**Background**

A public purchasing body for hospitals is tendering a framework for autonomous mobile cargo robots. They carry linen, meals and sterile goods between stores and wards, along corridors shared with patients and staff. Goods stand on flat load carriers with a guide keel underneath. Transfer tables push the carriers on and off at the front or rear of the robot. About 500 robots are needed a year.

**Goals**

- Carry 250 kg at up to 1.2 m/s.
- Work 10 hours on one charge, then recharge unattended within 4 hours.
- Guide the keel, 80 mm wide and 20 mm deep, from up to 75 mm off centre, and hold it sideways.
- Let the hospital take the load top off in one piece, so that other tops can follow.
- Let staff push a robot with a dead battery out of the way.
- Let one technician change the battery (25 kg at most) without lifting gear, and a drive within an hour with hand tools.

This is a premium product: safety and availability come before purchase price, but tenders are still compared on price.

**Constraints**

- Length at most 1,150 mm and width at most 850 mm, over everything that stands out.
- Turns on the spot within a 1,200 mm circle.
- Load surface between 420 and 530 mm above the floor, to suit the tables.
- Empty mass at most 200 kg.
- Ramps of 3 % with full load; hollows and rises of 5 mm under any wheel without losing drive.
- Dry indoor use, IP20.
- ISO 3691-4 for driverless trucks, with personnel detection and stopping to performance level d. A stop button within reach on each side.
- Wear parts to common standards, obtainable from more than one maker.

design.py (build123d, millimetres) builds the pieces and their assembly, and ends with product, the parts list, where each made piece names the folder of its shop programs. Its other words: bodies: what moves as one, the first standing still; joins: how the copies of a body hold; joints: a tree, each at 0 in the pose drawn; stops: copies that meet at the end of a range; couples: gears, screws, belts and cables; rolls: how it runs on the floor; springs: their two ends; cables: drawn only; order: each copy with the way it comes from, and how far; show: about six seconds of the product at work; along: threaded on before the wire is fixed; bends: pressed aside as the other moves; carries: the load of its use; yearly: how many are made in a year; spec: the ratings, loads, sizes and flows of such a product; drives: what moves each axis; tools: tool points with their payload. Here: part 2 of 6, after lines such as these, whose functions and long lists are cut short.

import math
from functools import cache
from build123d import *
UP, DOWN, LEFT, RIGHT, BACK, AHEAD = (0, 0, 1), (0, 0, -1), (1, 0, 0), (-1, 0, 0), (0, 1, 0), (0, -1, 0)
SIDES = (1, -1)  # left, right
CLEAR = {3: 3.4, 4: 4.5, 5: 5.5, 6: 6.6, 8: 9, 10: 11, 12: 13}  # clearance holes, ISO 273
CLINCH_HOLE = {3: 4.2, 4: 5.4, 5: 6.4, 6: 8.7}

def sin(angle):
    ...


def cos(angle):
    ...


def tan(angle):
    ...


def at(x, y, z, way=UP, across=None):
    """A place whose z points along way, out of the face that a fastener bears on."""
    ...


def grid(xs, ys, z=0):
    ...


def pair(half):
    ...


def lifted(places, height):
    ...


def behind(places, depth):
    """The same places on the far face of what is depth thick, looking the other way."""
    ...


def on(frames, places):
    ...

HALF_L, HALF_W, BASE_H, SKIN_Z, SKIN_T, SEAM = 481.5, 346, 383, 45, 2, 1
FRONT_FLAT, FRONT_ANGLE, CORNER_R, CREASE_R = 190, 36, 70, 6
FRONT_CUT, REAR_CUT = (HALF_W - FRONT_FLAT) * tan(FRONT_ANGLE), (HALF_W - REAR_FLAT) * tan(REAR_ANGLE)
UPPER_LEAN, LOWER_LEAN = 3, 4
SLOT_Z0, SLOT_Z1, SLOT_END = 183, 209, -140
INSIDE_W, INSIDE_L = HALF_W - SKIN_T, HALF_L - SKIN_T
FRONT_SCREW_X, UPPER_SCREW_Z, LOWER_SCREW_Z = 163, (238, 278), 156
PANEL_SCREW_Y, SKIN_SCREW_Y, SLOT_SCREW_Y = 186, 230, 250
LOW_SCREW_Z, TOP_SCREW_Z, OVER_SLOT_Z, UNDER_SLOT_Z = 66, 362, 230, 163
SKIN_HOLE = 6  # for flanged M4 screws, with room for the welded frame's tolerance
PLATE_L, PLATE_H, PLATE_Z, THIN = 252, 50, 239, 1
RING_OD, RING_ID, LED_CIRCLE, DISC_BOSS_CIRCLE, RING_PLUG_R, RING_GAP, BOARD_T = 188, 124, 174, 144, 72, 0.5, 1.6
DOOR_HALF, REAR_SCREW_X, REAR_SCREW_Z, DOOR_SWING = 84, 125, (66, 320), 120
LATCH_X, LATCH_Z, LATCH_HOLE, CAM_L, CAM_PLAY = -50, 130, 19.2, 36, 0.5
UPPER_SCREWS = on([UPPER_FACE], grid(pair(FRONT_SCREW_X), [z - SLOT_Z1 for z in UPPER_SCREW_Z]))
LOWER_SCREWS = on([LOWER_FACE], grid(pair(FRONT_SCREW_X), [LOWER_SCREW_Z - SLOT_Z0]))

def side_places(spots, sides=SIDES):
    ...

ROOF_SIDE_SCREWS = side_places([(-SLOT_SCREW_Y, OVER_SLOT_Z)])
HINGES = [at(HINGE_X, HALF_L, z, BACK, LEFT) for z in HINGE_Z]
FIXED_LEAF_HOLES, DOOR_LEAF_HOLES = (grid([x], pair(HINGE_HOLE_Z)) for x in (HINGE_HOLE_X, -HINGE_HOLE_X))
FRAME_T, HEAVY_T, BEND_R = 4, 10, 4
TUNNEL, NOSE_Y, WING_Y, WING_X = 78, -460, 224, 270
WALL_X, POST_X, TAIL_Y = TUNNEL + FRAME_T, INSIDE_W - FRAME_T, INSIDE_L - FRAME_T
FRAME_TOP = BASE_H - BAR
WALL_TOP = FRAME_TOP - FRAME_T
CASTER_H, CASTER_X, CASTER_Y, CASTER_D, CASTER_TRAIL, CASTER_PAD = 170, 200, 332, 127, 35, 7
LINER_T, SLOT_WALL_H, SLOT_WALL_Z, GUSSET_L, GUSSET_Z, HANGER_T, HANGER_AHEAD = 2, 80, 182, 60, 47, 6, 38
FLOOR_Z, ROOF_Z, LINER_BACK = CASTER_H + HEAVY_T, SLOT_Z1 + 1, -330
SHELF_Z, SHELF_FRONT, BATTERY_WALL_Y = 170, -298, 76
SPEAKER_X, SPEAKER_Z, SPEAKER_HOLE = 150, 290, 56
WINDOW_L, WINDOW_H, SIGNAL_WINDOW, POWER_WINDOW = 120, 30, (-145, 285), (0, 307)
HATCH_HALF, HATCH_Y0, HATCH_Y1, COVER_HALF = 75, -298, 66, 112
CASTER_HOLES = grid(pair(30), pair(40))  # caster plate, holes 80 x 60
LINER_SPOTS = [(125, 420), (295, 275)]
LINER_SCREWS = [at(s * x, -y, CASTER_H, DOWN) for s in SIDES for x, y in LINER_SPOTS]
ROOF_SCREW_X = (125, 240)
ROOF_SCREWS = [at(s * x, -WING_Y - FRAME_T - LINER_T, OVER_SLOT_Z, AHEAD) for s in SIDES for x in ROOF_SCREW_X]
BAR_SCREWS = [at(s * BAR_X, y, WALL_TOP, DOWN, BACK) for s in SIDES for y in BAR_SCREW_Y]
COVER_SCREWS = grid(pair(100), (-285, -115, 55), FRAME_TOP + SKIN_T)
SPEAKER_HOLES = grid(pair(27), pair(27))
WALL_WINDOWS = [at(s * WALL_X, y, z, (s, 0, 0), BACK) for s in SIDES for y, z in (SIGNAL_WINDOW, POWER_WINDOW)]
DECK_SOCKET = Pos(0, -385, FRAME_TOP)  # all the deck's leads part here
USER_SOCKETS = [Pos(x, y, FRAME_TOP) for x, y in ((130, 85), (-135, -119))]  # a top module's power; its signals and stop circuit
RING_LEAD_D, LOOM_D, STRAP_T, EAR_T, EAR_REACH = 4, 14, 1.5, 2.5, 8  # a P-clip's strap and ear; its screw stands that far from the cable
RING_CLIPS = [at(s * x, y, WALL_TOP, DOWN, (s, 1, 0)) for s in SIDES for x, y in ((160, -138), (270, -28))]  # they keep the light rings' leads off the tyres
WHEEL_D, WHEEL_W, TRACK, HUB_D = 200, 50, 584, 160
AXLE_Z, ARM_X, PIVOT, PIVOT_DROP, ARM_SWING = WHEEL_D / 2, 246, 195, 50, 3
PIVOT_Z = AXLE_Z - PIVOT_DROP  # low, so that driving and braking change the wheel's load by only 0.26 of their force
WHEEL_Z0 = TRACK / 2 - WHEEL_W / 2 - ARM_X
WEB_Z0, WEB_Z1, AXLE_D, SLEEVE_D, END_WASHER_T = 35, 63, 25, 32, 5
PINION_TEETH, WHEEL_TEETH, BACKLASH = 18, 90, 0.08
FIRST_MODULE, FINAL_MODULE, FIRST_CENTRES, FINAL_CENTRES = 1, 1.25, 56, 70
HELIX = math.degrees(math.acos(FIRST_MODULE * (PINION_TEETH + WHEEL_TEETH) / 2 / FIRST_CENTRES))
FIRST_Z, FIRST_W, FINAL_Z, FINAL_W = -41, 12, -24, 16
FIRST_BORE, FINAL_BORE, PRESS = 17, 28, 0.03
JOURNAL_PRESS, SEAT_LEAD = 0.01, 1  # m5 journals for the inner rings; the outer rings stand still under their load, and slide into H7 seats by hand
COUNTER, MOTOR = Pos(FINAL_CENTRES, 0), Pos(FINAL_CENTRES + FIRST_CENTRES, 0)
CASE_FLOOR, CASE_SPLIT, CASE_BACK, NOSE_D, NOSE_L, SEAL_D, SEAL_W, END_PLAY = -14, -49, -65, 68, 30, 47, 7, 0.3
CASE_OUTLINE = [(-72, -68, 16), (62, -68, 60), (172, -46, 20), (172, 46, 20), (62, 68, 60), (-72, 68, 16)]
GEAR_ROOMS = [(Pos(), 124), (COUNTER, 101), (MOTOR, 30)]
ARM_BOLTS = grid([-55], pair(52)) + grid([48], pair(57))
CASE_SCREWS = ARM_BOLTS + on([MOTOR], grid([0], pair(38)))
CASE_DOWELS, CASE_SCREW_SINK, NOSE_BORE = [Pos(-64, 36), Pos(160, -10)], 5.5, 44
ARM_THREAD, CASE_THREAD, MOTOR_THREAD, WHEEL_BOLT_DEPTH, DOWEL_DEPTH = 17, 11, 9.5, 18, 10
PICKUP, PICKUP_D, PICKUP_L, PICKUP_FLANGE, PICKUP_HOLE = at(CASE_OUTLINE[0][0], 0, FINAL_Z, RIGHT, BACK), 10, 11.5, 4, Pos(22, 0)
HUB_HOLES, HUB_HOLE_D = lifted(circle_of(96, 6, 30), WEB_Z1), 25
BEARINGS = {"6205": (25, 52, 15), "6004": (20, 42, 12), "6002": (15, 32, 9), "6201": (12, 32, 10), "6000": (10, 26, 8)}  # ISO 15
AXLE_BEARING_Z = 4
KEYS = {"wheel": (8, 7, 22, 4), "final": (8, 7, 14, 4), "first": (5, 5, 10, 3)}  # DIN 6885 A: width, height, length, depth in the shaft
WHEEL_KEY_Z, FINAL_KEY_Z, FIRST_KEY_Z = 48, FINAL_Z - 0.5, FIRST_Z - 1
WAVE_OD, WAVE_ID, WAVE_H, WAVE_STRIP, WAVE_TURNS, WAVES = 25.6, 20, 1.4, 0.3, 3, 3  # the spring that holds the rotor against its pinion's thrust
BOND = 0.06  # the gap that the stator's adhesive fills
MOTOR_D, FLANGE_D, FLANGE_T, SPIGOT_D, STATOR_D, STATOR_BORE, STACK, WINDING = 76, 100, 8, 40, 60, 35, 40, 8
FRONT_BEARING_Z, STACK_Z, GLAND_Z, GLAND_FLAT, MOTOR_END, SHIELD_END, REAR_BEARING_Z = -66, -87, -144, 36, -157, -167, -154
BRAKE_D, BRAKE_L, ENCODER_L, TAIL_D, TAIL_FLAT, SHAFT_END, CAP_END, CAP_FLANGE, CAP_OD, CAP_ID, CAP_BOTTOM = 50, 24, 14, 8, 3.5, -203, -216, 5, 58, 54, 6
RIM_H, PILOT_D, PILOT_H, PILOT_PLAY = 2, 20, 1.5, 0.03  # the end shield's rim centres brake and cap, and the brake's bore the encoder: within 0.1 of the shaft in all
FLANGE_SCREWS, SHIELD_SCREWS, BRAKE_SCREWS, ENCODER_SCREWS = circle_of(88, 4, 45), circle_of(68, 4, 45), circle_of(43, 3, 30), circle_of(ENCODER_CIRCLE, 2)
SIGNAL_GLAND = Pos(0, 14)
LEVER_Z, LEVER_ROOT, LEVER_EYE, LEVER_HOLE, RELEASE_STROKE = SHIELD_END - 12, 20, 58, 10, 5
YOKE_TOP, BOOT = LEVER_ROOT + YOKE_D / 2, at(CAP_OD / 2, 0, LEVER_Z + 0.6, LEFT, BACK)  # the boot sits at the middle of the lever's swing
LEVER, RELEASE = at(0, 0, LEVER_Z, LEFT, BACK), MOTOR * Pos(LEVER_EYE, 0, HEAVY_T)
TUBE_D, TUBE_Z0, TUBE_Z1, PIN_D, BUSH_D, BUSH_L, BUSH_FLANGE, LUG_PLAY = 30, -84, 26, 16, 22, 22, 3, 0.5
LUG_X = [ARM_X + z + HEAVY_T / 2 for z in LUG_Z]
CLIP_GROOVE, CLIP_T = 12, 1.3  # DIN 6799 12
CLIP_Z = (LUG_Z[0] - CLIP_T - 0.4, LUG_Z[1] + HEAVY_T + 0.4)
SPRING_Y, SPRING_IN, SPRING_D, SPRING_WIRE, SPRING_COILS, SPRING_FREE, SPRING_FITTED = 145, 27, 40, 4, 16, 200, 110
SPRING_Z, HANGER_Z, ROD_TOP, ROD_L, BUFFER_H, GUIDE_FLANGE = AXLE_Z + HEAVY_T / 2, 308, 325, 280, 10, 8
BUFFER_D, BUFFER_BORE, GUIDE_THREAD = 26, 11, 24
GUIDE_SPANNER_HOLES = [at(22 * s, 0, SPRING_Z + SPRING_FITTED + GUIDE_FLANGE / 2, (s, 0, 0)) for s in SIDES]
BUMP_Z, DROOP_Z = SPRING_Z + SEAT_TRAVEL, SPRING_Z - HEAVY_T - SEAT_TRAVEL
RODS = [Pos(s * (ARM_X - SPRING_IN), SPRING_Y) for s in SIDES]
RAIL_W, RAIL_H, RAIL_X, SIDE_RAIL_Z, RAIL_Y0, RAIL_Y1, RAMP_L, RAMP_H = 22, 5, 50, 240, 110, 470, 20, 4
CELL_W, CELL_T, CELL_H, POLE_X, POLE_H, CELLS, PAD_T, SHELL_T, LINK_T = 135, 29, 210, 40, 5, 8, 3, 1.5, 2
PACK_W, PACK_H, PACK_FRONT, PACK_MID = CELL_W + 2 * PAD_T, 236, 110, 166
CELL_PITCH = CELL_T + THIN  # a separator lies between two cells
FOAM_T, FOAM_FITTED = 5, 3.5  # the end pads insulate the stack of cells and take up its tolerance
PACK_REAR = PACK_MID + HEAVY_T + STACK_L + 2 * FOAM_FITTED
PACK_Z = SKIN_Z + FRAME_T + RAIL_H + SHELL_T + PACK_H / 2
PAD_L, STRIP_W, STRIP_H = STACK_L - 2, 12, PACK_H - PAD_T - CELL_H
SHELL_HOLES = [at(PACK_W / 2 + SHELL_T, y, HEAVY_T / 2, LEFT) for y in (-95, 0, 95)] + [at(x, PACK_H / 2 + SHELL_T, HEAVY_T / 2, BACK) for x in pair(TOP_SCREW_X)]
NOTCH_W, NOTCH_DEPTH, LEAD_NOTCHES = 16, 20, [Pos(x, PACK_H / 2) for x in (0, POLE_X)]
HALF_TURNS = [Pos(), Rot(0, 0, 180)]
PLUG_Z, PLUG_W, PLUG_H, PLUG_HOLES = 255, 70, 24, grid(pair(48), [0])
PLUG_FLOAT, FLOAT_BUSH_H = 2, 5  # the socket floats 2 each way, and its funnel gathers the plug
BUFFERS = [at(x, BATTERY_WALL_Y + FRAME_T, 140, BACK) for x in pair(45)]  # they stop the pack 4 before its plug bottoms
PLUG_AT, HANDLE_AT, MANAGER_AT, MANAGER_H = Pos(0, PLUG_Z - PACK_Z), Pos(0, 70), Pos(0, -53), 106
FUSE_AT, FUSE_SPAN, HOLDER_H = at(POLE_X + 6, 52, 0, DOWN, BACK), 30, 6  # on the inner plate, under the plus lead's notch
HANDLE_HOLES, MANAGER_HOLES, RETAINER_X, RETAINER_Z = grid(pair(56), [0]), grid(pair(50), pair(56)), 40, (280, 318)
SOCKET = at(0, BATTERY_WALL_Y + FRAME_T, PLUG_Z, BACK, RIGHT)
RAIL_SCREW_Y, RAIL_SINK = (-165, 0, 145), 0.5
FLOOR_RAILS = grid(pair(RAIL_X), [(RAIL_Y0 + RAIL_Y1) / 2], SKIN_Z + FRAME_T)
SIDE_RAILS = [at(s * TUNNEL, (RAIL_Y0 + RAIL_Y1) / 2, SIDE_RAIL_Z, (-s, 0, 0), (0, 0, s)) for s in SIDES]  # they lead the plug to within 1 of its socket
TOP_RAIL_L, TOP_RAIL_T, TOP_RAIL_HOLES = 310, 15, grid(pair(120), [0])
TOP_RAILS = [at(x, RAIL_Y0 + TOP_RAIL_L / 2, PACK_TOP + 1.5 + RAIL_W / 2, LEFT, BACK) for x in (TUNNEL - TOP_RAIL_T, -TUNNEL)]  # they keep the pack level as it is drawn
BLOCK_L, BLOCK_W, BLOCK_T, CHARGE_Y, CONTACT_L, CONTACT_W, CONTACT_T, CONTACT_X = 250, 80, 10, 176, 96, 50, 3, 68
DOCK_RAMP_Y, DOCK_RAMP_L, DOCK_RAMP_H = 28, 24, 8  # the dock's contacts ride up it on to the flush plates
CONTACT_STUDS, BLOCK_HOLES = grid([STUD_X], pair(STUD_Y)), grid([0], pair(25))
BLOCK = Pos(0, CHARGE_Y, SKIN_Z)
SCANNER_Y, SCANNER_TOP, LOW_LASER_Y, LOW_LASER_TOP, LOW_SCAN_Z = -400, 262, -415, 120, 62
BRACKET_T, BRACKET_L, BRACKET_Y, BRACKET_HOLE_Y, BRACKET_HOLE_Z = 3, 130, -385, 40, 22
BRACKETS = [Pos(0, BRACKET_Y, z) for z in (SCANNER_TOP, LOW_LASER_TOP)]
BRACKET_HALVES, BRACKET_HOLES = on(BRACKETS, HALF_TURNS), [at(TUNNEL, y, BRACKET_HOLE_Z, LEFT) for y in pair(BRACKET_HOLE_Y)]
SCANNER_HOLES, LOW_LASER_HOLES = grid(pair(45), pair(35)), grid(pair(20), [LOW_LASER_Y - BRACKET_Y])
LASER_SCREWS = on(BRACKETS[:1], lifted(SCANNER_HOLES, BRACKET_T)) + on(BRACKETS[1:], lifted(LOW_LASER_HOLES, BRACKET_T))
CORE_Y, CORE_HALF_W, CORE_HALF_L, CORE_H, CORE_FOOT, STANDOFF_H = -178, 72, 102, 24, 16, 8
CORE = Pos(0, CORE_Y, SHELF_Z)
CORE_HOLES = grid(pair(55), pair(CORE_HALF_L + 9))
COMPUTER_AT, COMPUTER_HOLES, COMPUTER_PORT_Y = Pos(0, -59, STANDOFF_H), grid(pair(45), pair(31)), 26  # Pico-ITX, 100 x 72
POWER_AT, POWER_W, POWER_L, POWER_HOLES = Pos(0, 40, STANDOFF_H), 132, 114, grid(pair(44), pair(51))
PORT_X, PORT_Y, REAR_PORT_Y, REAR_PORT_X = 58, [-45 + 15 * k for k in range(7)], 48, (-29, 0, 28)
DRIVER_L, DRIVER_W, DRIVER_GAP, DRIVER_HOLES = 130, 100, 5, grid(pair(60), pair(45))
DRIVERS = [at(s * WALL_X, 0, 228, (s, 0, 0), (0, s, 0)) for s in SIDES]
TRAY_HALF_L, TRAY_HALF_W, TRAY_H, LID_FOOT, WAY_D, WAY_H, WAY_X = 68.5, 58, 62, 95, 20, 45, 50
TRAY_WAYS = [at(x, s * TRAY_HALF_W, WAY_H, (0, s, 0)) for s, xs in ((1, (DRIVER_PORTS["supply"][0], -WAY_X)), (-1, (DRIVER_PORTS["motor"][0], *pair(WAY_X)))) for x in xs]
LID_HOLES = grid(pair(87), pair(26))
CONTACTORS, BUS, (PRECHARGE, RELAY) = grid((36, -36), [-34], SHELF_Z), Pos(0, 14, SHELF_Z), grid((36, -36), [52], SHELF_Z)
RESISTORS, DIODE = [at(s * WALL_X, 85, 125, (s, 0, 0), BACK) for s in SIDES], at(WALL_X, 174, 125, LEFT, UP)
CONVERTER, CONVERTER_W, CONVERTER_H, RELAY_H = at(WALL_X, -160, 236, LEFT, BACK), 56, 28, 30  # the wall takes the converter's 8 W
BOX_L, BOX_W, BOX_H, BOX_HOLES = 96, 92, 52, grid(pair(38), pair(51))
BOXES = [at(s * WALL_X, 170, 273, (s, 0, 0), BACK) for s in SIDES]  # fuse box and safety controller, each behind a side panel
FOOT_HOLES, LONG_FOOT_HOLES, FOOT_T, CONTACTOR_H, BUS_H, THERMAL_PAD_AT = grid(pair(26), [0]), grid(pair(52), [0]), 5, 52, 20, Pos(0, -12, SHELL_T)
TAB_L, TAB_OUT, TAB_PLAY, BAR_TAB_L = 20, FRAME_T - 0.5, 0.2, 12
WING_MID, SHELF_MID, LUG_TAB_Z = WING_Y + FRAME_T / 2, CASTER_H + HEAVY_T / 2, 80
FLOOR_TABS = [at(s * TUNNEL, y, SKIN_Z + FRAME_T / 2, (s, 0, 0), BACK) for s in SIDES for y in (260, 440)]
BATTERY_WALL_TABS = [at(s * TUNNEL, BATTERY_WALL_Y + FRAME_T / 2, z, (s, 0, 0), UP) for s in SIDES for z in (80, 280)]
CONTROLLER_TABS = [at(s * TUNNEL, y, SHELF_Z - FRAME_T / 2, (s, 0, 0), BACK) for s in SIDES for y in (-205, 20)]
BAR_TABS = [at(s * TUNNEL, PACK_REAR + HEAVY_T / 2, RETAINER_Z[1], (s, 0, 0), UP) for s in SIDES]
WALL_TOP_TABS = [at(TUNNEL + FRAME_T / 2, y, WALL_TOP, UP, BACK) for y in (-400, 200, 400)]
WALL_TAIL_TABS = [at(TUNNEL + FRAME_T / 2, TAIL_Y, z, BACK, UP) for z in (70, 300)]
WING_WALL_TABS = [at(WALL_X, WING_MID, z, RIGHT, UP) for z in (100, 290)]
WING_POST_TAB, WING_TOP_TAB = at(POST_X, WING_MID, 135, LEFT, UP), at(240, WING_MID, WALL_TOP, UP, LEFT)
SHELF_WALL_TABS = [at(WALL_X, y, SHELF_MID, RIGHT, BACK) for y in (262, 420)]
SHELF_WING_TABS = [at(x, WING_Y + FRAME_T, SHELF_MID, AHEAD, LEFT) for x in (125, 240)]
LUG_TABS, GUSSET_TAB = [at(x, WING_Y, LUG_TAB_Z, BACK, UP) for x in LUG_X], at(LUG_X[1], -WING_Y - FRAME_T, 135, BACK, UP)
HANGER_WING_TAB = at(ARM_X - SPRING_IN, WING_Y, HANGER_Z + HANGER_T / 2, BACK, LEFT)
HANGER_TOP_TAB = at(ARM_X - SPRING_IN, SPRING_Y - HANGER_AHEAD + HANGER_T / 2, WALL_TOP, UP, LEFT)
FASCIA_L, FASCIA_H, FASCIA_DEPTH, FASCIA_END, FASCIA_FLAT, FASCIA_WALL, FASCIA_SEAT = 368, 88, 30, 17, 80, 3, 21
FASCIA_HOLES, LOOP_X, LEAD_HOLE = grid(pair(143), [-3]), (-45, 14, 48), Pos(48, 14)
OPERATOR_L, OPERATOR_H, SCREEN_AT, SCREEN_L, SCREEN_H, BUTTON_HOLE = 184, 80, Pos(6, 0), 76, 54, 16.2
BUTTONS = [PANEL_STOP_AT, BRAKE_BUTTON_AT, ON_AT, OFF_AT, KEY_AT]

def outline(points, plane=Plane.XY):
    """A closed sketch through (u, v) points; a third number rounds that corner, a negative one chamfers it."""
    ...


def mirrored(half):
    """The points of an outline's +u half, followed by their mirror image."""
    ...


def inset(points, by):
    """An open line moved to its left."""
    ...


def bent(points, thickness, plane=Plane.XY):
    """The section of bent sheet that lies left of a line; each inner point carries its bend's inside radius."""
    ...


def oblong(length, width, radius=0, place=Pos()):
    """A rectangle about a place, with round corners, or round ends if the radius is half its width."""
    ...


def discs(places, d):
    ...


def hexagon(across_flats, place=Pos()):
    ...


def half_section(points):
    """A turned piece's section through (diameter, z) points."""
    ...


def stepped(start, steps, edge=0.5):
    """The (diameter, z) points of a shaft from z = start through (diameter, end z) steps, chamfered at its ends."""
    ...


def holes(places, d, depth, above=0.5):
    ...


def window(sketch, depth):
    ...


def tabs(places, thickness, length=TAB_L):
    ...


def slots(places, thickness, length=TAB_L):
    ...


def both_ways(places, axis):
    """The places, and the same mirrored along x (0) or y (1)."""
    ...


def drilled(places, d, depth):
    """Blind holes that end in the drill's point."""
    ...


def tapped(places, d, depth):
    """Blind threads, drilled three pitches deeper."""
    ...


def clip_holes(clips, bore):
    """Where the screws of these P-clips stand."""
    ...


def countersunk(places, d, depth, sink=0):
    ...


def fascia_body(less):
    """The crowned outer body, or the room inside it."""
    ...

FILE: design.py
def make_fascia():
    """The black cover over the 5G antenna."""
    with BuildPart() as fascia:
        add(fascia_body(0))
        add(fascia_body(FASCIA_WALL), mode=Mode.SUBTRACT)
        extrude(discs(FASCIA_HOLES, 9), FASCIA_SEAT - 2, taper=-1)
        extrude(discs(lifted(FASCIA_HOLES, FASCIA_SEAT - FASCIA_WALL), 14), FASCIA_WALL + 3.1, taper=-1)
        extrude(discs(lifted(FASCIA_HOLES, FASCIA_SEAT), 9.5), 8, taper=-2, mode=Mode.SUBTRACT)
        extrude(discs(lifted(FASCIA_HOLES, FASCIA_SEAT), CLEAR[4]), -FASCIA_SEAT, taper=-1, mode=Mode.SUBTRACT)
        for x in LOOP_X:
            window(outline([(x - 7, -1), (x + 7, -1), (x + 6, 13, 4), (x - 6, 13, 4)], Plane.XZ.offset(FASCIA_H / 2)), FASCIA_WALL + 1.5)
    return fascia.part


def make_operator_plate():
    with BuildPart() as plate:
        extrude(oblong(OPERATOR_L, OPERATOR_H, 4), SKIN_T)
        holes(lifted(BUTTONS, SKIN_T), BUTTON_HOLE, 3)
        window(oblong(SCREEN_L + 0.5, SCREEN_H + 0.5, 2, SCREEN_AT), 3)
    return plate.part


# ---- Frame
def motor_way(grow=0):
    """The arch in a long wall through which a motor and its leads reach."""
    y0, y1, top = -MOTOR.position.X - 68 - grow, -MOTOR.position.X + 86 + grow, 152 + grow
    return [(y0, SKIN_Z), (y0, top, 25 + grow), (y1, top, 25 + grow), (y1, SKIN_Z)]


def make_frame_wall():
    """One of the two long walls, between which lie lasers, controller and battery."""
    edge = [(NOSE_Y, 85), (-375, 85), (-335, SKIN_Z), *motor_way(),
            (TAIL_Y, SKIN_Z), (TAIL_Y, LATCH_Z - 36), (TAIL_Y - 9, LATCH_Z - 36, 2), (TAIL_Y - 9, LATCH_Z + 36, 2), (TAIL_Y, LATCH_Z + 36), (TAIL_Y, WALL_TOP),
            (NOSE_Y, WALL_TOP), (NOSE_Y, ROOF_Z + LINER_T + 0.5), (LINER_BACK, ROOF_Z + LINER_T + 0.5, 5), (LINER_BACK, FLOOR_Z, 5), (NOSE_Y, FLOOR_Z)]
    with BuildPart() as wall:
        extrude(outline(edge, Plane.YZ.offset(TUNNEL)), FRAME_T)
        tabs(WALL_TOP_TABS + WALL_TAIL_TABS, FRAME_T)
        slots(FLOOR_TABS[:2] + BATTERY_WALL_TABS[:2] + CONTROLLER_TABS[:2] + both_ways(WING_WALL_TABS, 1), FRAME_T)
        slots(both_ways(SHELF_WALL_TABS, 1), HEAVY_T)
        slots(BAR_TABS[:1], HEAVY_T, BAR_TAB_L)
        for place in WALL_WINDOWS[:2]:
            window(oblong(WINDOW_L, WINDOW_H, WINDOW_H / 2, place), 5)
        for place in on(BRACKETS, BRACKET_HOLES):
            window(oblong(6.5, 10, 3.25, at(*place.position, LEFT, BACK)), 5)  # slots to level the scan plane
        holes(on(DRIVERS[:1], DRIVER_HOLES), 3, 5)
        holes(on(DRIVERS[:1], LID_HOLES) + on(BOXES[:1], BOX_HOLES) + on([RESISTORS[0], DIODE], FOOT_HOLES) + on([CONVERTER], LONG_FOOT_HOLES), 4, 5)
        holes(on(SIDE_RAILS[:1], grid([0], RAIL_SCREW_Y)) + on(TOP_RAILS[:1], lifted(TOP_RAIL_HOLES, TOP_RAIL_T + FRAME_T)), 4, 5)
    return wall.part


def make_frame_wing():
    """A cross wall outside the long walls; its upper corner is cut away for the scanner's fan."""
    edge = [(WALL_X, SKIN_Z), (300, SKIN_Z), (POST_X, 92), (POST_X, FLOOR_Z), (WING_X, FLOOR_Z, 8), (WING_X, WALL_TOP), (WALL_X, WALL_TOP)]
    speaker, own = at(SPEAKER_X, FRAME_T / 2, SPEAKER_Z, BACK, LEFT), [Pos(0, -WING_MID)]
    with BuildPart() as wing:
        extrude(outline(edge, Plane.XZ), FRAME_T / 2, both=True)
        tabs(on(own, [*WING_WALL_TABS, WING_POST_TAB, WING_TOP_TAB]), FRAME_T)
        slots(on(own, SHELF_WING_TABS + LUG_TABS), HEAVY_T)
        slots(on(own, [HANGER_WING_TAB]), HANGER_T)
        slots([Pos(0, WING_MID) * GUSSET_TAB], FRAME_T)
        holes([speaker], SPEAKER_HOLE, 5)
        holes(on([speaker], SPEAKER_HOLES), 4, 5)
        holes([at(x, FRAME_T / 2, OVER_SLOT_Z, BACK) for x in ROOF_SCREW_X], 4, 5)
    return wing.part


def make_skin_post():
    spots = [(SLOT_SCREW_Y, UNDER_SLOT_Z), (SKIN_SCREW_Y, LOW_SCREW_Z), (PANEL_SCREW_Y, LOW_SCREW_Z)]
    with BuildPart() as post:
        # cut back above its foot, so that a hand reaches the brake's release knob
        extrude(outline([(172, 52, 5), (264, 52, 5), (264, 178, 5), (214, 178, 5), (214, 74, 5), (172, 74, 5)], Plane.YZ), FRAME_T / 2, both=True)
        holes([at(FRAME_T / 2, y, z, LEFT) for y, z in spots], 4, 5)
        holes([at(FRAME_T / 2, PIVOT, PIVOT_Z, LEFT)], PIN_D + 4, 5)  # the pivot pin goes in here
        slots([Pos(-POST_X, 0) * WING_POST_TAB], FRAME_T)
    return post.part


def make_caster_shelf():
    back = WING_Y + FRAME_T
    with BuildPart() as shelf:
        extrude(outline([(WALL_X, back), (330, back), (330, 342, 10), (196, -NOSE_Y, 10), (WALL_X, -NOSE_Y)]), HEAVY_T / 2, both=True)
        tabs(on([Pos(0, 0, -SHELF_MID)], SHELF_WALL_TABS + SHELF_WING_TABS), HEAVY_T)
        centre = at(CASTER_X, CASTER_Y, HEAVY_T / 2, UP, BACK)
        holes([centre], 40, 11)  # the key reaches the load bar's screw through it
        holes(on([centre], CASTER_HOLES), 8, 11)
        holes([Pos(x, y, HEAVY_T / 2) for x, y in LINER_SPOTS], 7, 11)
    return shelf.part


def make_top_plate():
    flat, flange_z, flange_y = INSIDE_W - FRAME_T - BEND_R - 2, TOP_SCREW_Z + 14, SKIN_SCREW_Y + 14
    with BuildPart() as plate:
        extrude(outline(mirrored([(185, NOSE_Y - 4, 10), (flat, -352, 30), (flat, 342, 10), (190, TAIL_Y - 3, 10)]), Plane.XY.offset(WALL_TOP)), FRAME_T)
        section = [(-INSIDE_W, flange_z), (-INSIDE_W, WALL_TOP, BEND_R), (INSIDE_W, WALL_TOP, BEND_R), (INSIDE_W, flange_z)]
        extrude(bent(section, FRAME_T, Plane.XZ), flange_y, both=True)
        window(oblong(2 * HATCH_HALF, HATCH_Y1 - HATCH_Y0, 6, Pos(0, (HATCH_Y0 + HATCH_Y1) / 2, FRAME_TOP)), 5)
        slots(both_ways(WALL_TOP_TABS + both_ways([WING_TOP_TAB], 1), 0), FRAME_T)
        slots(both_ways([HANGER_TOP_TAB], 0), HANGER_T)
        holes([Pos(place.position.X, place.position.Y, FRAME_TOP) for place in LASER_SCREWS], 10, 5)  # the driver reaches the lasers' screws through them
        holes(BAR_SCREWS, CLEAR[8] + 1, 5)
        holes(COVER_SCREWS + on([DECK_SOCKET], PLUG_HOLES) + clip_holes(RING_CLIPS, RING_LEAD_D), 4, 7)
        holes(USER_SOCKETS, BUTTON_HOLE + 0.3, 5)
        window(oblong(PLUG_W + 1, PLUG_H + 1, 5, DECK_SOCKET), 5)
        holes(side_places([(y, TOP_SCREW_Z) for y in (*pair(PANEL_SCREW_Y), *pair(SKIN_SCREW_Y))]), 4, 7)
    return plate.part


def make_tunnel_floor():
    with BuildPart() as floor:
        extrude(outline(mirrored([(TUNNEL, BATTERY_WALL_Y + FRAME_T), (TUNNEL, TAIL_Y)]), Plane.XY.offset(SKIN_Z)), FRAME_T)
        tabs(FLOOR_TABS, FRAME_T)
        holes(on(FLOOR_RAILS, grid([0], RAIL_SCREW_Y)), 4, 5)
        holes(on([BLOCK * Pos(0, 0, FRAME_T)], BLOCK_HOLES), 4, 5)
    return floor.part


def make_battery_wall():
    with BuildPart() as wall:
        extrude(outline(mirrored([(TUNNEL, SKIN_Z), (TUNNEL, WALL_TOP - 12)]), Plane.XZ.offset(-BATTERY_WALL_Y)), -FRAME_T)
        tabs(BATTERY_WALL_TABS, FRAME_T)
        window(oblong(PLUG_W + 1 + 2 * PLUG_FLOAT, PLUG_H + 1 + 2 * PLUG_FLOAT, 2, SOCKET), 5)
        holes(on([SOCKET], PLUG_HOLES), 4, 5)
        holes(BUFFERS, 8, 5)
    return wall.part


def make_controller_shelf():
    with BuildPart() as shelf:
        extrude(outline(mirrored([(TUNNEL, SHELF_FRONT), (TUNNEL, BATTERY_WALL_Y)]), Plane.XY.offset(SHELF_Z)), -FRAME_T)
        tabs(CONTROLLER_TABS, FRAME_T)
        holes(on([CORE], CORE_HOLES) + on([*CONTACTORS, PRECHARGE, RELAY], FOOT_HOLES) + on([BUS], LONG_FOOT_HOLES), 4, 5)
    return shelf.part


def make_retainer_bar():
    with BuildPart() as bar:
        extrude(oblong(2 * TUNNEL, 24, 0, at(0, PACK_REAR, RETAINER_Z[1], BACK, LEFT)), HEAVY_T)
        tabs(BAR_TABS, HEAVY_T, BAR_TAB_L)
        holes([at(x, PACK_REAR + HEAVY_T, RETAINER_Z[1], BACK) for x in pair(RETAINER_X)], 6, 11)
    return bar.part


def make_door_post():
    with BuildPart() as post:
        extrude(outline([(TUNNEL, SKIN_Z + 2), (140, SKIN_Z + 2, 5), (140, WALL_TOP - 4, 5), (TUNNEL, WALL_TOP - 4)], Plane.XZ), FRAME_T / 2, both=True)
        slots(on([Pos(0, -TAIL_Y)], WALL_TAIL_TABS), FRAME_T)
        spots = [(REAR_SCREW_X, z) for z in REAR_SCREW_Z] + [(p.position.X, p.position.Z) for p in on(HINGES, FIXED_LEAF_HOLES)]
        holes([at(x, FRAME_T / 2, z, BACK) for x, z in spots], 4, 5)
    return post.part


def make_pivot_lug():
    """About the pivot: x toward the wing, y up."""
    foot, boss = WING_Y - PIVOT, 19
    with BuildPart() as lug:
        extrude(outline([(foot, SKIN_Z - PIVOT_Z), (foot, 64), (-boss, 10, 14), (-boss, -boss, 16), (14, -boss, 16)]), HEAVY_T / 2, both=True)
        tabs([at(foot, LUG_TAB_Z - PIVOT_Z, 0, LEFT, BACK)], HEAVY_T)
        holes([Pos(0, 0, HEAVY_T / 2)], PIN_D, 11)
    return lug.part


def make_lug_gusset():
    """Ahead of the outer pivot lug, it leads the wheel's knocks into the caster shelf."""
    wing, nick = -WING_Y - FRAME_T, 8
    edge = [(wing, GUSSET_Z), (wing, CASTER_H - nick), (wing - nick, CASTER_H), (wing - GUSSET_L, CASTER_H), (wing - GUSSET_L, CASTER_H - nick), (wing - nick, GUSSET_Z)]
    with BuildPart() as gusset:
        extrude(outline(edge, Plane.YZ), FRAME_T / 2, both=True)
        tabs([Pos(-LUG_X[1], 0) * GUSSET_TAB], FRAME_T)
    return gusset.part


def make_spring_hanger():
    with BuildPart() as hanger:
        extrude(bent([(-HANGER_AHEAD, WALL_TOP), (-HANGER_AHEAD, HANGER_Z, HANGER_T), (WING_Y - SPRING_Y, HANGER_Z)], HANGER_T, Plane.YZ), 27, both=True)
        tabs(on([RODS[0].inverse()], [HANGER_WING_TAB, HANGER_TOP_TAB]), HANGER_T)
        holes([Pos(0, 0, HANGER_Z + HANGER_T)], CLEAR[12], HANGER_T + 1)
    return hanger.part


def liner_outline(z):
    """The slot's floor or roof: it follows the front skins, and is notched for walls and scanner."""
    edge = inset([(0, -HALF_L), (FRONT_FLAT, -HALF_L), (HALF_W, FRONT_CUT - HALF_L), (HALF_W, 0)], SKIN_T + 2 * LINER_T + 2)
    back, notch = -WING_Y - FRAME_T - 2 * LINER_T - 2, WALL_X + 7
    with BuildSketch(Plane.XY.offset(z)) as sketch:
        add(outline(mirrored([(*edge[1], 5), (*edge[2], CORNER_R - 8), (edge[3][0], back, 2)])))
        add(oblong(2 * notch, 200, 4, Pos(0, LINER_BACK + 94)), mode=Mode.SUBTRACT)
        add(oblong(108, 208, 54, Pos(0, SCANNER_Y + 50)), mode=Mode.SUBTRACT)
    return sketch.sketch


def make_slot_floor():
    top, foot = FLOOR_Z + LINER_T, LOWER_SCREW_Z - 14
    skin_y = [(SLOT_Z0 - z) * tan(LOWER_LEAN) - INSIDE_L for z in (top, foot)]
    with BuildPart() as floor:
        extrude(liner_outline(FLOOR_Z), LINER_T)
        for x in pair(FRONT_SCREW_X):
            extrude(bent([(NOSE_Y, top), (skin_y[0], top, LINER_T), (skin_y[1], foot)], LINER_T, Plane.YZ.offset(x)), 16, both=True)
        holes(LOWER_SCREWS, CLINCH_HOLE[6], 5)
        holes(LINER_SCREWS, CLINCH_HOLE[5], HEAVY_T + 3)
    return floor.part


def make_slot_roof():
    top, wing = UPPER_SCREW_Z[1] + 14, -WING_Y - FRAME_T
    skin_y = [(z - SLOT_Z1) * tan(UPPER_LEAN) - INSIDE_L for z in (top, ROOF_Z)]
    with BuildPart() as roof:
        extrude(liner_outline(ROOF_Z), LINER_T)
        extrude(bent([(skin_y[0], top), (skin_y[1], ROOF_Z, LINER_T), (NOSE_Y, ROOF_Z)], LINER_T, Plane.YZ.offset(FRONT_SCREW_X)), 16, both=True)
        extrude(bent([(wing - 30, ROOF_Z), (wing, ROOF_Z, LINER_T), (wing, OVER_SLOT_Z + 12)], LINER_T, Plane.YZ.offset(ROOF_SCREW_X[0] - 18)), ROOF_SCREW_X[1] - ROOF_SCREW_X[0] + 36)
        extrude(bent([(320, ROOF_Z), (INSIDE_W, ROOF_Z, LINER_T), (INSIDE_W, OVER_SLOT_Z + 11)], LINER_T, Plane.XZ.offset(SLOT_SCREW_Y + 12)), -42)  # also backs the side panel's tongue
        mirror(about=Plane.YZ)
        holes(UPPER_SCREWS, CLINCH_HOLE[6], 5)
        holes(ROOF_SIDE_SCREWS, CLINCH_HOLE[4], 5)
        holes(ROOF_SCREWS, SKIN_HOLE, 3)
    return roof.part


def make_slot_end_wall():
    """Closes the scanner's slot behind the side panel; turned over, it serves the other side."""
    with BuildPart() as wall:
        extrude(bent([(WING_X - 34, -WING_Y), (WING_X - 2, -WING_Y, LINER_T), (POST_X + 2, SLOT_END + 10)], LINER_T), SLOT_WALL_H / 2, both=True)
    return wall.part


def make_laser_bracket():
    """Two of them, one on each wall, carry the safety scanner or the low laser; their slots take up 1.5 a side of the frame's width."""
    with BuildPart() as bracket:
        extrude(bent([(8, 0), (TUNNEL, 0, BRACKET_T + 1), (TUNNEL, BRACKET_HOLE_Z + 12)], BRACKET_T, Plane.XZ), BRACKET_L / 2, both=True)
        holes(BRACKET_HOLES, CLINCH_HOLE[5], 4)
        for place in SCANNER_HOLES[2:] + both_ways(LOW_LASER_HOLES[1:], 1):
            window(oblong(CLEAR[5] + 3, CLEAR[5], CLEAR[5] / 2, place), 4)
    return bracket.part


def make_top_cover():
    with BuildPart() as cover:
        extrude(oblong(2 * COVER_HALF, HATCH_Y1 - HATCH_Y0 + 24, 8, Pos(0, (HATCH_Y0 + HATCH_Y1) / 2, FRAME_TOP)), SKIN_T)
        holes(COVER_SCREWS, SKIN_HOLE, 3)
    return cover.part


# ---- Drive unit
def pitch_d(module, teeth):
    return module * teeth / cos(HELIX)


def tip_d(module, teeth):
    return pitch_d(module, teeth) + 2 * module


def helical(module, teeth, hand, middle, width):
    """Involute teeth of 20 degrees; a tooth points along +x at the middle of the face."""
    pitch, across = pitch_d(module, teeth) / 2, math.atan(tan(20) / cos(HELIX))
    base, root, tip = pitch * math.cos(across), pitch - 1.25 * module, pitch + module
    twist = hand * math.degrees(width * tan(HELIX) / pitch)

    def flank(r, side, tooth):
        roll = math.acos(min(base / r, 1))
        half = (math.pi / teeth - BACKLASH / pitch) / 2 + math.tan(across) - across - math.tan(roll) + roll
        angle = 360 * tooth / teeth + side * math.degrees(half) - twist / 2
        return r * cos(angle), r * sin(angle)

    radii = [root + (tip - root) * k / 4 for k in range(5)]
    with BuildLine() as tooth:
        for side in SIDES:
            Spline([flank(r, side, 0) for r in radii])
        Line(flank(tip, -1, 0), flank(tip, 1, 0))
        Line(flank(root, 1, 0), flank(root, -1, 1))
    rim = Wire([Pos(0, 0, middle - width / 2) * Rot(0, 0, 360 * k / teeth) * edge for k in range(teeth) for edge in tooth.edges()])
    return Solid.extrude_linear_with_rotation(Face(rim), (0, 0, 0), (0, 0, width), twist)


def key_place(name, d, z):
    """The floor of a keyseat on a shaft's +x side; its x runs along the shaft."""
    return at(d / 2 - KEYS[name][3], 0, z, LEFT, UP)


def keyseat(name, d, z):
    width, height, length, _ = KEYS[name]
    extrude(oblong(length, width, width / 2, key_place(name, d, z)), height, mode=Mode.SUBTRACT)

def keyway_reach(name, d):
    return d / 2 + KEYS[name][1] - KEYS[name][3] + 0.3


def keyway(name, d):
    window(outline([(x, y) for y, x in mirrored([(KEYS[name][0] / 2, 0), (KEYS[name][0] / 2, keyway_reach(name, d))])]), 100)


def gear_wheel(module, hand, middle, width, bore, key):
    z0, z1 = middle - width / 2, middle + width / 2
    with BuildPart() as wheel:
        add(helical(module, WHEEL_TEETH, hand, middle, width))
        revolve(half_section([(0, z0), (bore + 1, z0), (bore, z0 + 0.5), (bore, z1 - 0.5), (bore + 1, z1), (0, z1)]), Axis.Z, mode=Mode.SUBTRACT)
        keyway(key, bore)
    return wheel.part


def make_first_gear():
    return gear_wheel(FIRST_MODULE, 1, FIRST_Z, FIRST_W, FIRST_BORE, "first")


def make_final_gear():
    return gear_wheel(FINAL_MODULE, -1, FINAL_Z, FINAL_W, FINAL_BORE, "final")


def make_countershaft():
    journal, _, width = BEARINGS["6002"]
    steps = [(journal + JOURNAL_PRESS, CASE_SPLIT), (FIRST_BORE + PRESS, FIRST_Z + FIRST_W / 2), (19.5, CASE_FLOOR), (journal + JOURNAL_PRESS, CASE_FLOOR + width)]
    with BuildPart() as shaft:
        revolve(half_section(stepped(CASE_SPLIT - width, steps)), Axis.Z)
        add(helical(FINAL_MODULE, PINION_TEETH, 1, FINAL_Z, FINAL_W + 2))
        keyseat("first", FIRST_BORE, FIRST_KEY_Z)
    return shaft.part


def make_axle():
    inner, _, inner_w = BEARINGS["6004"]
    gear_z0, gear_z1, bearing_end = FINAL_Z - FINAL_W / 2, FINAL_Z + FINAL_W / 2, AXLE_BEARING_Z + BEARINGS["6205"][2]
    steps = [(inner + JOURNAL_PRESS, CASE_SPLIT), (26, gear_z0 - 1), (FINAL_BORE + PRESS, gear_z1), (SLEEVE_D, AXLE_BEARING_Z), (AXLE_D + JOURNAL_PRESS, bearing_end),
             (AXLE_D - 0.03, WEB_Z1 - 1)]
    with BuildPart() as axle:
        revolve(half_section(stepped(CASE_SPLIT - inner_w, steps, 0.8)), Axis.Z)
        keyseat("final", FINAL_BORE, FINAL_KEY_Z)
        keyseat("wheel", AXLE_D, WHEEL_KEY_Z)
        tapped([Pos(0, 0, WEB_Z1 - 1)], 8, WHEEL_BOLT_DEPTH)
    return axle.part


def make_rotor_shaft():
    front, _, front_w = BEARINGS["6201"]
    rear, _, rear_w = BEARINGS["6000"]
    steps = [(TAIL_D - 0.02, REAR_BEARING_Z - rear_w), (rear + JOURNAL_PRESS, REAR_BEARING_Z), (front - 0.03, FRONT_BEARING_Z - front_w),
             (front + JOURNAL_PRESS, FRONT_BEARING_Z), (15.5, FIRST_Z)]
    with BuildPart() as shaft:
        revolve(half_section(stepped(SHAFT_END, steps)), Axis.Z)
        add(helical(FIRST_MODULE, PINION_TEETH, -1, FIRST_Z, FIRST_W + 2))
        extrude(oblong(4, 10, 0, Pos(TAIL_FLAT + 2, 0, SHAFT_END)), SHIELD_END - SHAFT_END + 1, mode=Mode.SUBTRACT)  # drives brake disc and code disc
    return shaft.part


def seat(place, bearing, extra=0.0, lead=0.5):
    """A blind bearing seat, relieved under the inner ring."""
    _, outside, width = BEARINGS[bearing]
    floor = -width - extra
    with BuildPart(mode=Mode.PRIVATE) as room:
        revolve(half_section([(0, 0), (outside + 2 * lead, 0), (outside, -lead), (outside, floor), (outside - 5, floor), (outside - 5, floor - 1), (0, floor - 1)]), Axis.Z)
    add(place * room.part, mode=Mode.SUBTRACT)


def make_gear_housing():
    """Filled with grease, and closed with liquid gasket on the joint face."""
    _, outside, width = BEARINGS["6205"]
    shoulder, split_face = AXLE_BEARING_Z + width, Pos(0, 0, CASE_SPLIT)
    with BuildPart() as housing:
        extrude(outline(CASE_OUTLINE), CASE_SPLIT)
        revolve(half_section([(0, 0), (NOSE_D - 0.04, 0), (NOSE_D - 0.04, NOSE_L, -1), (0, NOSE_L)]), Axis.Z)
        for place, d in GEAR_ROOMS:
            extrude(discs([split_face * place], d), CASE_FLOOR - CASE_SPLIT, mode=Mode.SUBTRACT)
        revolve(half_section([(0, CASE_FLOOR), (outside + 2 * SEAT_LEAD, CASE_FLOOR), (outside, CASE_FLOOR + SEAT_LEAD), (outside, shoulder), (NOSE_BORE, shoulder),
                              (NOSE_BORE, NOSE_L - SEAL_W), (SEAL_D, NOSE_L - SEAL_W), (SEAL_D, NOSE_L - 0.8), (SEAL_D + 1.6, NOSE_L), (0, NOSE_L)]), Axis.Z, mode=Mode.SUBTRACT)
        seat(behind([COUNTER], -CASE_FLOOR)[0], "6002", lead=SEAT_LEAD)
        tapped(ARM_BOLTS, 8, ARM_THREAD)
        tapped(behind(CASE_SCREWS, -CASE_SPLIT), 5, CASE_THREAD)
        drilled(behind(CASE_DOWELS, -CASE_SPLIT), 5, DOWEL_DEPTH)
        holes([PICKUP], PICKUP_D, PICKUP_L)
        tapped([PICKUP * PICKUP_HOLE], 4, 8)
    return housing.part


def dowel_slot():
    """The second dowel only clocks the cover: its slot points at the first."""
    first, second = (place.position for place in CASE_DOWELS)
    return oblong(6, 5, 2.5, at(*second, UP, second - first))


def make_gear_cover():
    inner_face = Pos(0, 0, CASE_SPLIT)
    thickness = CASE_SPLIT - CASE_BACK
    with BuildPart() as cover:
        extrude(outline(CASE_OUTLINE, Plane(inner_face)), -thickness)
        seat(inner_face, "6004", END_PLAY)
        seat(inner_face * COUNTER, "6002", END_PLAY)
        holes([inner_face * MOTOR], SPIGOT_D, thickness + 1)
        holes(on([inner_face], CASE_SCREWS), CLEAR[5], thickness + 1)
        holes(behind(CASE_SCREWS, -CASE_BACK), 10, CASE_SCREW_SINK)
        holes([inner_face * CASE_DOWELS[0]], 5, thickness + 1)
        extrude(dowel_slot(), CASE_BACK, mode=Mode.SUBTRACT)
        tapped(behind(on([MOTOR], FLANGE_SCREWS), -CASE_BACK), 5, MOTOR_THREAD)
    return cover.part


GLAND = at(-GLAND_FLAT, 0, GLAND_Z, RIGHT)


def make_motor_housing():
    _, outside, width = BEARINGS["6201"]
    flange, floor, nose = CASE_BACK - FLANGE_T, FRONT_BEARING_Z - width - 1, CASE_BACK + 5
    with BuildPart() as housing:
        revolve(half_section([(26, nose), (SPIGOT_D - 0.03, nose, -0.8), (SPIGOT_D - 0.03, CASE_BACK), (FLANGE_D, CASE_BACK, -0.5), (FLANGE_D, flange, -0.5), (MOTOR_D, flange), (MOTOR_D, MOTOR_END, -0.5),
                              (STATOR_D + BOND, MOTOR_END, -0.8), (STATOR_D + BOND, STACK_Z), (STATOR_D - 3, STACK_Z), (STATOR_D - 3, floor), (outside, floor, -0.5),
                              (outside, FRONT_BEARING_Z), (26, FRONT_BEARING_Z)]), Axis.Z)
        extrude(oblong(24, 40, 0, at(-GLAND_FLAT, 0, GLAND_Z, RIGHT, UP)), 5, mode=Mode.SUBTRACT)
        holes([GLAND], 16, 9)
        holes(lifted(FLANGE_SCREWS, CASE_BACK), CLEAR[5], FLANGE_T + 1, 0)
        tapped(behind(SHIELD_SCREWS, -MOTOR_END), 4, 11.5)
    return housing.part


def make_end_shield():
    _, outside, width = BEARINGS["6000"]
    floor, rim = REAR_BEARING_Z - width - WAVE_H, SHIELD_END - RIM_H
    with BuildPart() as shield:
        revolve(half_section([(outside, REAR_BEARING_Z, -0.5), (STATOR_D + BOND - 0.03, REAR_BEARING_Z, -0.5), (STATOR_D + BOND - 0.03, MOTOR_END), (MOTOR_D, MOTOR_END, -0.5), (MOTOR_D, SHIELD_END, -0.5),
                              (CAP_ID - PILOT_PLAY, SHIELD_END), (CAP_ID - PILOT_PLAY, rim, -0.3), (BRAKE_D + PILOT_PLAY, rim, -0.3), (BRAKE_D + PILOT_PLAY, SHIELD_END),
                              (18, SHIELD_END), (18, floor), (outside, floor)]), Axis.Z)
        holes(lifted(SHIELD_SCREWS, MOTOR_END), CLEAR[4], 11)
        holes(lifted(BRAKE_SCREWS, REAR_BEARING_Z), 3, 14)
    return shield.part


def make_encoder_cap():
    flange = SHIELD_END - CAP_FLANGE
    with BuildPart() as cap:
        revolve(half_section([(CAP_ID, SHIELD_END, -0.3), (MOTOR_D, SHIELD_END, -0.5), (MOTOR_D, flange, -0.5), (CAP_OD, flange), (CAP_OD, CAP_END, -1), (0, CAP_END), (0, CAP_END + CAP_BOTTOM), (CAP_ID, CAP_END + CAP_BOTTOM)]), Axis.Z)
        holes(lifted(SHIELD_SCREWS, SHIELD_END), CLEAR[4], CAP_FLANGE + 1)
        holes(behind([SIGNAL_GLAND], -CAP_END), 12, 7)
        holes([BOOT], LEVER_HOLE, 5)
    return cap.part


def ring_of(outside, bore, z0, z1, edge=0.0):
    corner = (-edge,) if edge else ()
    with BuildPart() as ring:
        revolve(half_section([(bore, z0, *corner), (outside, z0, *corner), (outside, z1, *corner), (bore, z1, *corner)]), Axis.Z)
    return ring.part


def make_seal_sleeve():
    return ring_of(SLEEVE_D, AXLE_D, AXLE_BEARING_Z + BEARINGS["6205"][2], WEB_Z0, 0.5)


def make_wheel_end_cap():
    return ring_of(42, CLEAR[8], WEB_Z1, WEB_Z1 + END_WASHER_T, 0.5)


def make_wheel_hub():
    z0, z1, rim = WHEEL_Z0, WHEEL_Z0 + WHEEL_W, HUB_D - 14
    with BuildPart() as hub:
        revolve(half_section([(AXLE_D, WEB_Z0, -0.5), (rim, WEB_Z0, -2), (rim, z0, -0.5), (HUB_D, z0), (HUB_D, z1), (rim, z1, -0.5), (rim, WEB_Z1, -2), (AXLE_D, WEB_Z1, -0.5)]), Axis.Z)
        holes(HUB_HOLES, HUB_HOLE_D, WHEEL_W)
        keyway("wheel", AXLE_D)
    return hub.part


def make_wheel_tread():
    """Red polyurethane, cast on the hub."""
    z0, z1 = WHEEL_Z0, WHEEL_Z0 + WHEEL_W
    with BuildPart() as tread:
        revolve(half_section([(HUB_D, z0), (WHEEL_D, z0 + 1, 6), (WHEEL_D, z1 - 1, 6), (HUB_D, z1)]), Axis.Z)
    return tread.part


def make_swing_arm():
    """Flat: turned over, it serves the right side."""
    nose = PIVOT + 24
    edge = [(-SPRING_Y - 30, -20, 8), (-66, -69, 25), (60, -69, 40), (nose, -14, 20), (nose, PIVOT_DROP + 24, 24), (-66, PIVOT_DROP + 24, 25), (-SPRING_Y - 30, 20, 8)]
    with BuildPart() as arm:
        extrude(outline(edge), HEAVY_T)
        holes([Pos(0, 0, HEAVY_T)], NOSE_D, 11)
        holes([Pos(PIVOT, PIVOT_DROP, HEAVY_T)], TUBE_D + 0.3, 11)
        holes(lifted(ARM_BOLTS, HEAVY_T), CLEAR[8], 11)
        holes([RELEASE], 12, 11)
    return arm.part


def make_pivot_tube():
    return ring_of(TUBE_D, BUSH_D, TUBE_Z0, TUBE_Z1, 0.5)


def make_spring_seat():
    with BuildPart() as plate:
        extrude(outline([(-SPRING_IN, 0), (SPRING_IN, 0), (SPRING_IN, -2 * SPRING_IN, 12), (-SPRING_IN, -2 * SPRING_IN, 12)], Plane.XZ), HEAVY_T / 2, both=True)
        window(oblong(21, 15, 7.5, at(0, 0, -SPRING_IN, BACK, LEFT)), HEAVY_T)  # the seat swings along it past the rod
    return plate.part


def make_pivot_pin():
    steps = [step for z in CLIP_Z for step in ((PIN_D - 0.03, z - 0.05), (CLIP_GROOVE, z + CLIP_T + 0.05))]
    with BuildPart() as pin:
        revolve(half_section(stepped(CLIP_Z[0] - 4, steps + [(PIN_D - 0.03, CLIP_Z[1] + CLIP_T + 4)], 1)), Axis.Z)
    return pin.part


def make_suspension_spring():
    return ring_of(SPRING_D, SPRING_D - 2 * SPRING_WIRE, 0, SPRING_FITTED)


def make_spring_guide():
    """Screwed down the rod to set the preload; a hook spanner takes the holes in its flange."""
    seat_z, foot = SPRING_Z + SPRING_FITTED, BUMP_Z + BUFFER_H
    top = seat_z + GUIDE_FLANGE
    with BuildPart() as guide:
        revolve(half_section([(13, foot), (BUFFER_D, foot, -1), (BUFFER_D, seat_z - 16), (31, seat_z - 10), (31, seat_z), (44, seat_z, -0.5), (44, top, -0.5), (12, top), (12, top - GUIDE_THREAD), (13, top - GUIDE_THREAD)]), Axis.Z)
        drilled(GUIDE_SPANNER_HOLES, 4, 6)
    return guide.part


def make_travel_buffer():
    return ring_of(BUFFER_D, BUFFER_BORE, 0, BUFFER_H)


# ---- Battery, charging and controller
def pack_plate(threads, openings=()):
    """One of three plates across the pack; the two shells are screwed to their edges."""
    with BuildPart() as plate:
        extrude(oblong(PACK_W, PACK_H, 4), HEAVY_T)
        tapped(lifted(on(HALF_TURNS, SHELL_HOLES), -SHELL_T), 4, 10)
        for places, d in threads:
            holes(lifted(places, HEAVY_T), d, 11)
        for opening in openings:
            window(opening, 11)
    return plate.part


def make_pack_front_plate():
    return pack_plate([(on([PLUG_AT], PLUG_HOLES), 4)], [oblong(PLUG_W + 1, PLUG_H + 1, 5, PLUG_AT)])


def make_pack_inner_plate():
    return pack_plate([(on([MANAGER_AT], MANAGER_HOLES) + behind(on([FUSE_AT], FOOT_HOLES), 0), 4)], [oblong(NOTCH_W, 2 * NOTCH_DEPTH, 5, place) for place in LEAD_NOTCHES])


def make_pack_rear_plate():
    return pack_plate([(on([HANDLE_AT], HANDLE_HOLES) + grid(pair(RETAINER_X), [RETAINER_Z[0] - PACK_Z]), 6)])


def make_pack_shell():
    """A side and the top of the pack; turned over, the other side and the bottom."""
    x, y = PACK_W / 2 + SHELL_T, PACK_H / 2 + SHELL_T
    with BuildPart() as shell:
        extrude(bent([(x, 2 - y), (x, y, SHELL_T + 0.5), (2 - x, y)], SHELL_T), PACK_REAR + HEAVY_T - PACK_FRONT)
        holes(on([Pos(0, 0, y - PACK_FRONT) for y in (PACK_FRONT, PACK_MID, PACK_REAR)], SHELL_HOLES), CLEAR[4] + 0.3, 2)
    return shell.part


def flat_plate(length, width, thickness, radius=0, places=(), d=0):
    with BuildPart() as plate:
        extrude(oblong(length, width, radius), thickness)
        if places:
            holes(lifted(places, thickness), d, thickness + 1)
    return plate.part


def make_cell_side_pad():
    return flat_plate(PAD_L, CELL_H - 10, PAD_T)


def make_cell_floor_pad():
    return flat_plate(PAD_L, CELL_W - 2, PAD_T)


def make_cell_end_pad():
    return flat_plate(CELL_H - 10, CELL_W - 2, FOAM_T)


def make_cell_separator():
    return flat_plate(CELL_H - 2, CELL_W - 2, THIN, 3)


def make_cell_retainer_strip():
    return flat_plate(STRIP_W, STRIP_H, PAD_L)


def make_cell_link():
    return flat_plate(20, CELL_PITCH + 20, LINK_T, 4, grid([0], pair(CELL_PITCH / 2)), 7)


def make_battery_retainer():
    rise = RETAINER_Z[1] - RETAINER_Z[0]
    return flat_plate(2 * RETAINER_X + 24, rise + 24, FRAME_T, 5, grid(pair(RETAINER_X), pair(rise / 2)), 7.5)


def ramp(y, z, run, drop):
    """Bevels an edge that runs along x, from the line y, z outward."""
    with BuildSketch(Plane.YZ) as wedge:
        Polygon((y, z), (y + run, z - drop), (y + run, z), align=None)
    window(wedge.sketch, BLOCK_L)


def make_battery_rail():
    length = RAIL_Y1 - RAIL_Y0
    with BuildPart() as rail:
        extrude(oblong(RAIL_W, length, 3), RAIL_H)
        ramp(length / 2 - RAMP_L, RAIL_H, RAMP_L, RAMP_H)
        countersunk(grid([0], RAIL_SCREW_Y, RAIL_H), 4, RAIL_H, RAIL_SINK)
    return rail.part


def make_battery_top_rail():
    x, y = TOP_RAIL_L / 2, RAIL_W / 2
    with BuildPart() as rail:
        extrude(outline(mirrored([(x - 1.5 * RAMP_L, -y), (x, 2 * RAMP_H - y, 2), (x, y, 2)])), TOP_RAIL_T)
        holes(lifted(TOP_RAIL_HOLES, TOP_RAIL_T), CLEAR[4], TOP_RAIL_T + 1)
    return rail.part


def block_outline():
    return outline(mirrored([(BLOCK_L / 2, -BLOCK_W / 2, 10), (BLOCK_L / 2, DOCK_RAMP_Y + DOCK_RAMP_L, 10)]))


def make_charge_block():
    with BuildPart() as block:
        extrude(block_outline(), -BLOCK_T)
        ramp(DOCK_RAMP_Y, -BLOCK_T, DOCK_RAMP_L, -DOCK_RAMP_H)
        for turn in HALF_TURNS:
            extrude(oblong(CONTACT_L + 1, CONTACT_W + 1, 6.5, turn * Pos(CONTACT_X, 0, -BLOCK_T)), CONTACT_T, mode=Mode.SUBTRACT)
            holes(on([turn * Pos(CONTACT_X, 0)], CONTACT_STUDS), CLEAR[6], BLOCK_T)
        holes(BLOCK_HOLES, CLEAR[4], BLOCK_T + 1)
        holes(behind(BLOCK_HOLES, BLOCK_T), 11, 4)
    return block.part


def make_charge_contact():
    return flat_plate(CONTACT_L, CONTACT_W, CONTACT_T, 6, CONTACT_STUDS, 6)


def make_controller_tray():
    with BuildPart() as tray:
        extrude(bent([(-CORE_HALF_W, CORE_H - 2), (-CORE_HALF_W, 0, 2), (CORE_HALF_W, 0, 2), (CORE_HALF_W, CORE_H - 2)], SHELL_T, Plane.XZ), CORE_HALF_L - 4, both=True)
        extrude(oblong(2 * CORE_HALF_W - 10, 2 * (CORE_HALF_L + CORE_FOOT), 3), SHELL_T)
        holes(lifted(CORE_HOLES, SHELL_T), SKIN_HOLE, 2)
        holes(on([COMPUTER_AT], COMPUTER_HOLES) + on([POWER_AT], POWER_HOLES), CLINCH_HOLE[3], STANDOFF_H + 1)
        for y in range(-84, 85, 12):
            window(oblong(5, 8, 2.5, at(0, y, 14, LEFT, BACK)), CORE_HALF_W + 1)
    return tray.part


def make_controller_lid():
    """Low, so that the fingers reach every plug through its windows; the computer's sink and fan stand out of it."""
    foot, top = CORE_HALF_L + CORE_FOOT, CORE_H + SHELL_T
    half = [(CORE_HALF_L - SHELL_T, CORE_H, 2), (CORE_HALF_L - SHELL_T, SHELL_T, 2), (foot, SHELL_T)]
    with BuildPart() as lid:
        extrude(bent(mirrored(half)[3:] + half, SHELL_T, Plane.YZ), CORE_HALF_W - 5, both=True)
        holes(lifted(CORE_HOLES, 2 * SHELL_T), SKIN_HOLE, 2)
        over = Pos(0, 0, top - STANDOFF_H)
        for s in SIDES:
            window(oblong(20, 104, 4, over * POWER_AT * Pos(s * (PORT_X + 2), -2)), 2)
        window(oblong(84, 34, 4, over * POWER_AT * Pos(0, REAR_PORT_Y - 12)), 2)
        window(oblong(84, 70, 3, over * COMPUTER_AT * Pos(0, 1)), 2)
        window(oblong(36, 34, 4, over * POWER_AT * Pos(0, -REAR_PORT_Y - 6)), 2)
    return lid.part


def make_drive_tray():
    """Under a drive board, whose heat it passes to the frame; the cables come in through its two walls."""
    with BuildPart() as tray:
        extrude(bent([(-TRAY_HALF_W, TRAY_H), (-TRAY_HALF_W, 0, 2), (TRAY_HALF_W, 0, 2), (TRAY_HALF_W, TRAY_H)], SHELL_T, Plane.YZ), TRAY_HALF_L, both=True)
        holes(lifted(DRIVER_HOLES, SHELL_T), CLEAR[3], 2)
        holes(TRAY_WAYS, WAY_D, 2)
    return tray.part


def make_drive_lid():
    """It shuts the tray against the wheel's dust and splashes."""
    half = [(TRAY_HALF_L + 0.5, TRAY_H + 1, 2), (TRAY_HALF_L + 0.5, 0, 2), (LID_FOOT, 0)]
    with BuildPart() as lid:
        extrude(bent(mirrored(half)[3:] + half, SHELL_T, Plane.XZ), TRAY_HALF_W + 1, both=True)
        for corner in grid(pair(LID_FOOT), pair(TRAY_HALF_W)):  # clear of the signal window's grommet
            window(oblong(32, 42, 3, corner), SHELL_T + 1)
        holes(lifted(LID_HOLES, SHELL_T), SKIN_HOLE, 2)
    return lid.part


def make_power_board():
    return flat_plate(POWER_W, POWER_L, BOARD_T, 3, POWER_HOLES, 3.2)


def make_drive_board():
    return flat_plate(DRIVER_L, DRIVER_W, BOARD_T, 3, DRIVER_HOLES, 3.2)


# ---- Standard parts: a screw's origin lies on the face that it bears on, and its shank points down
def shank(d, length):
    tip = min(0.12 * d, 0.6)
    return [(d, -length + tip), (d - 2 * tip, -length), (0, -length)]


def socket_screw(head, d, length, key, top, depth):
    with BuildPart() as screw:
        revolve(half_section(head + shank(d, length)), Axis.Z)
        extrude(hexagon(key, Pos(0, 0, top)), -depth, mode=Mode.SUBTRACT)
    return screw.part


@cache
def cap_screw(d, length):  # ISO 4762
    head, key = {3: (5.5, 2.5), 4: (7, 3), 5: (8.5, 4), 6: (10, 5), 8: (13, 6)}[d]
    return socket_screw([(0, d), (head, d, -d / 10), (head, 0), (d, 0)], d, length, key, d, 0.55 * d)
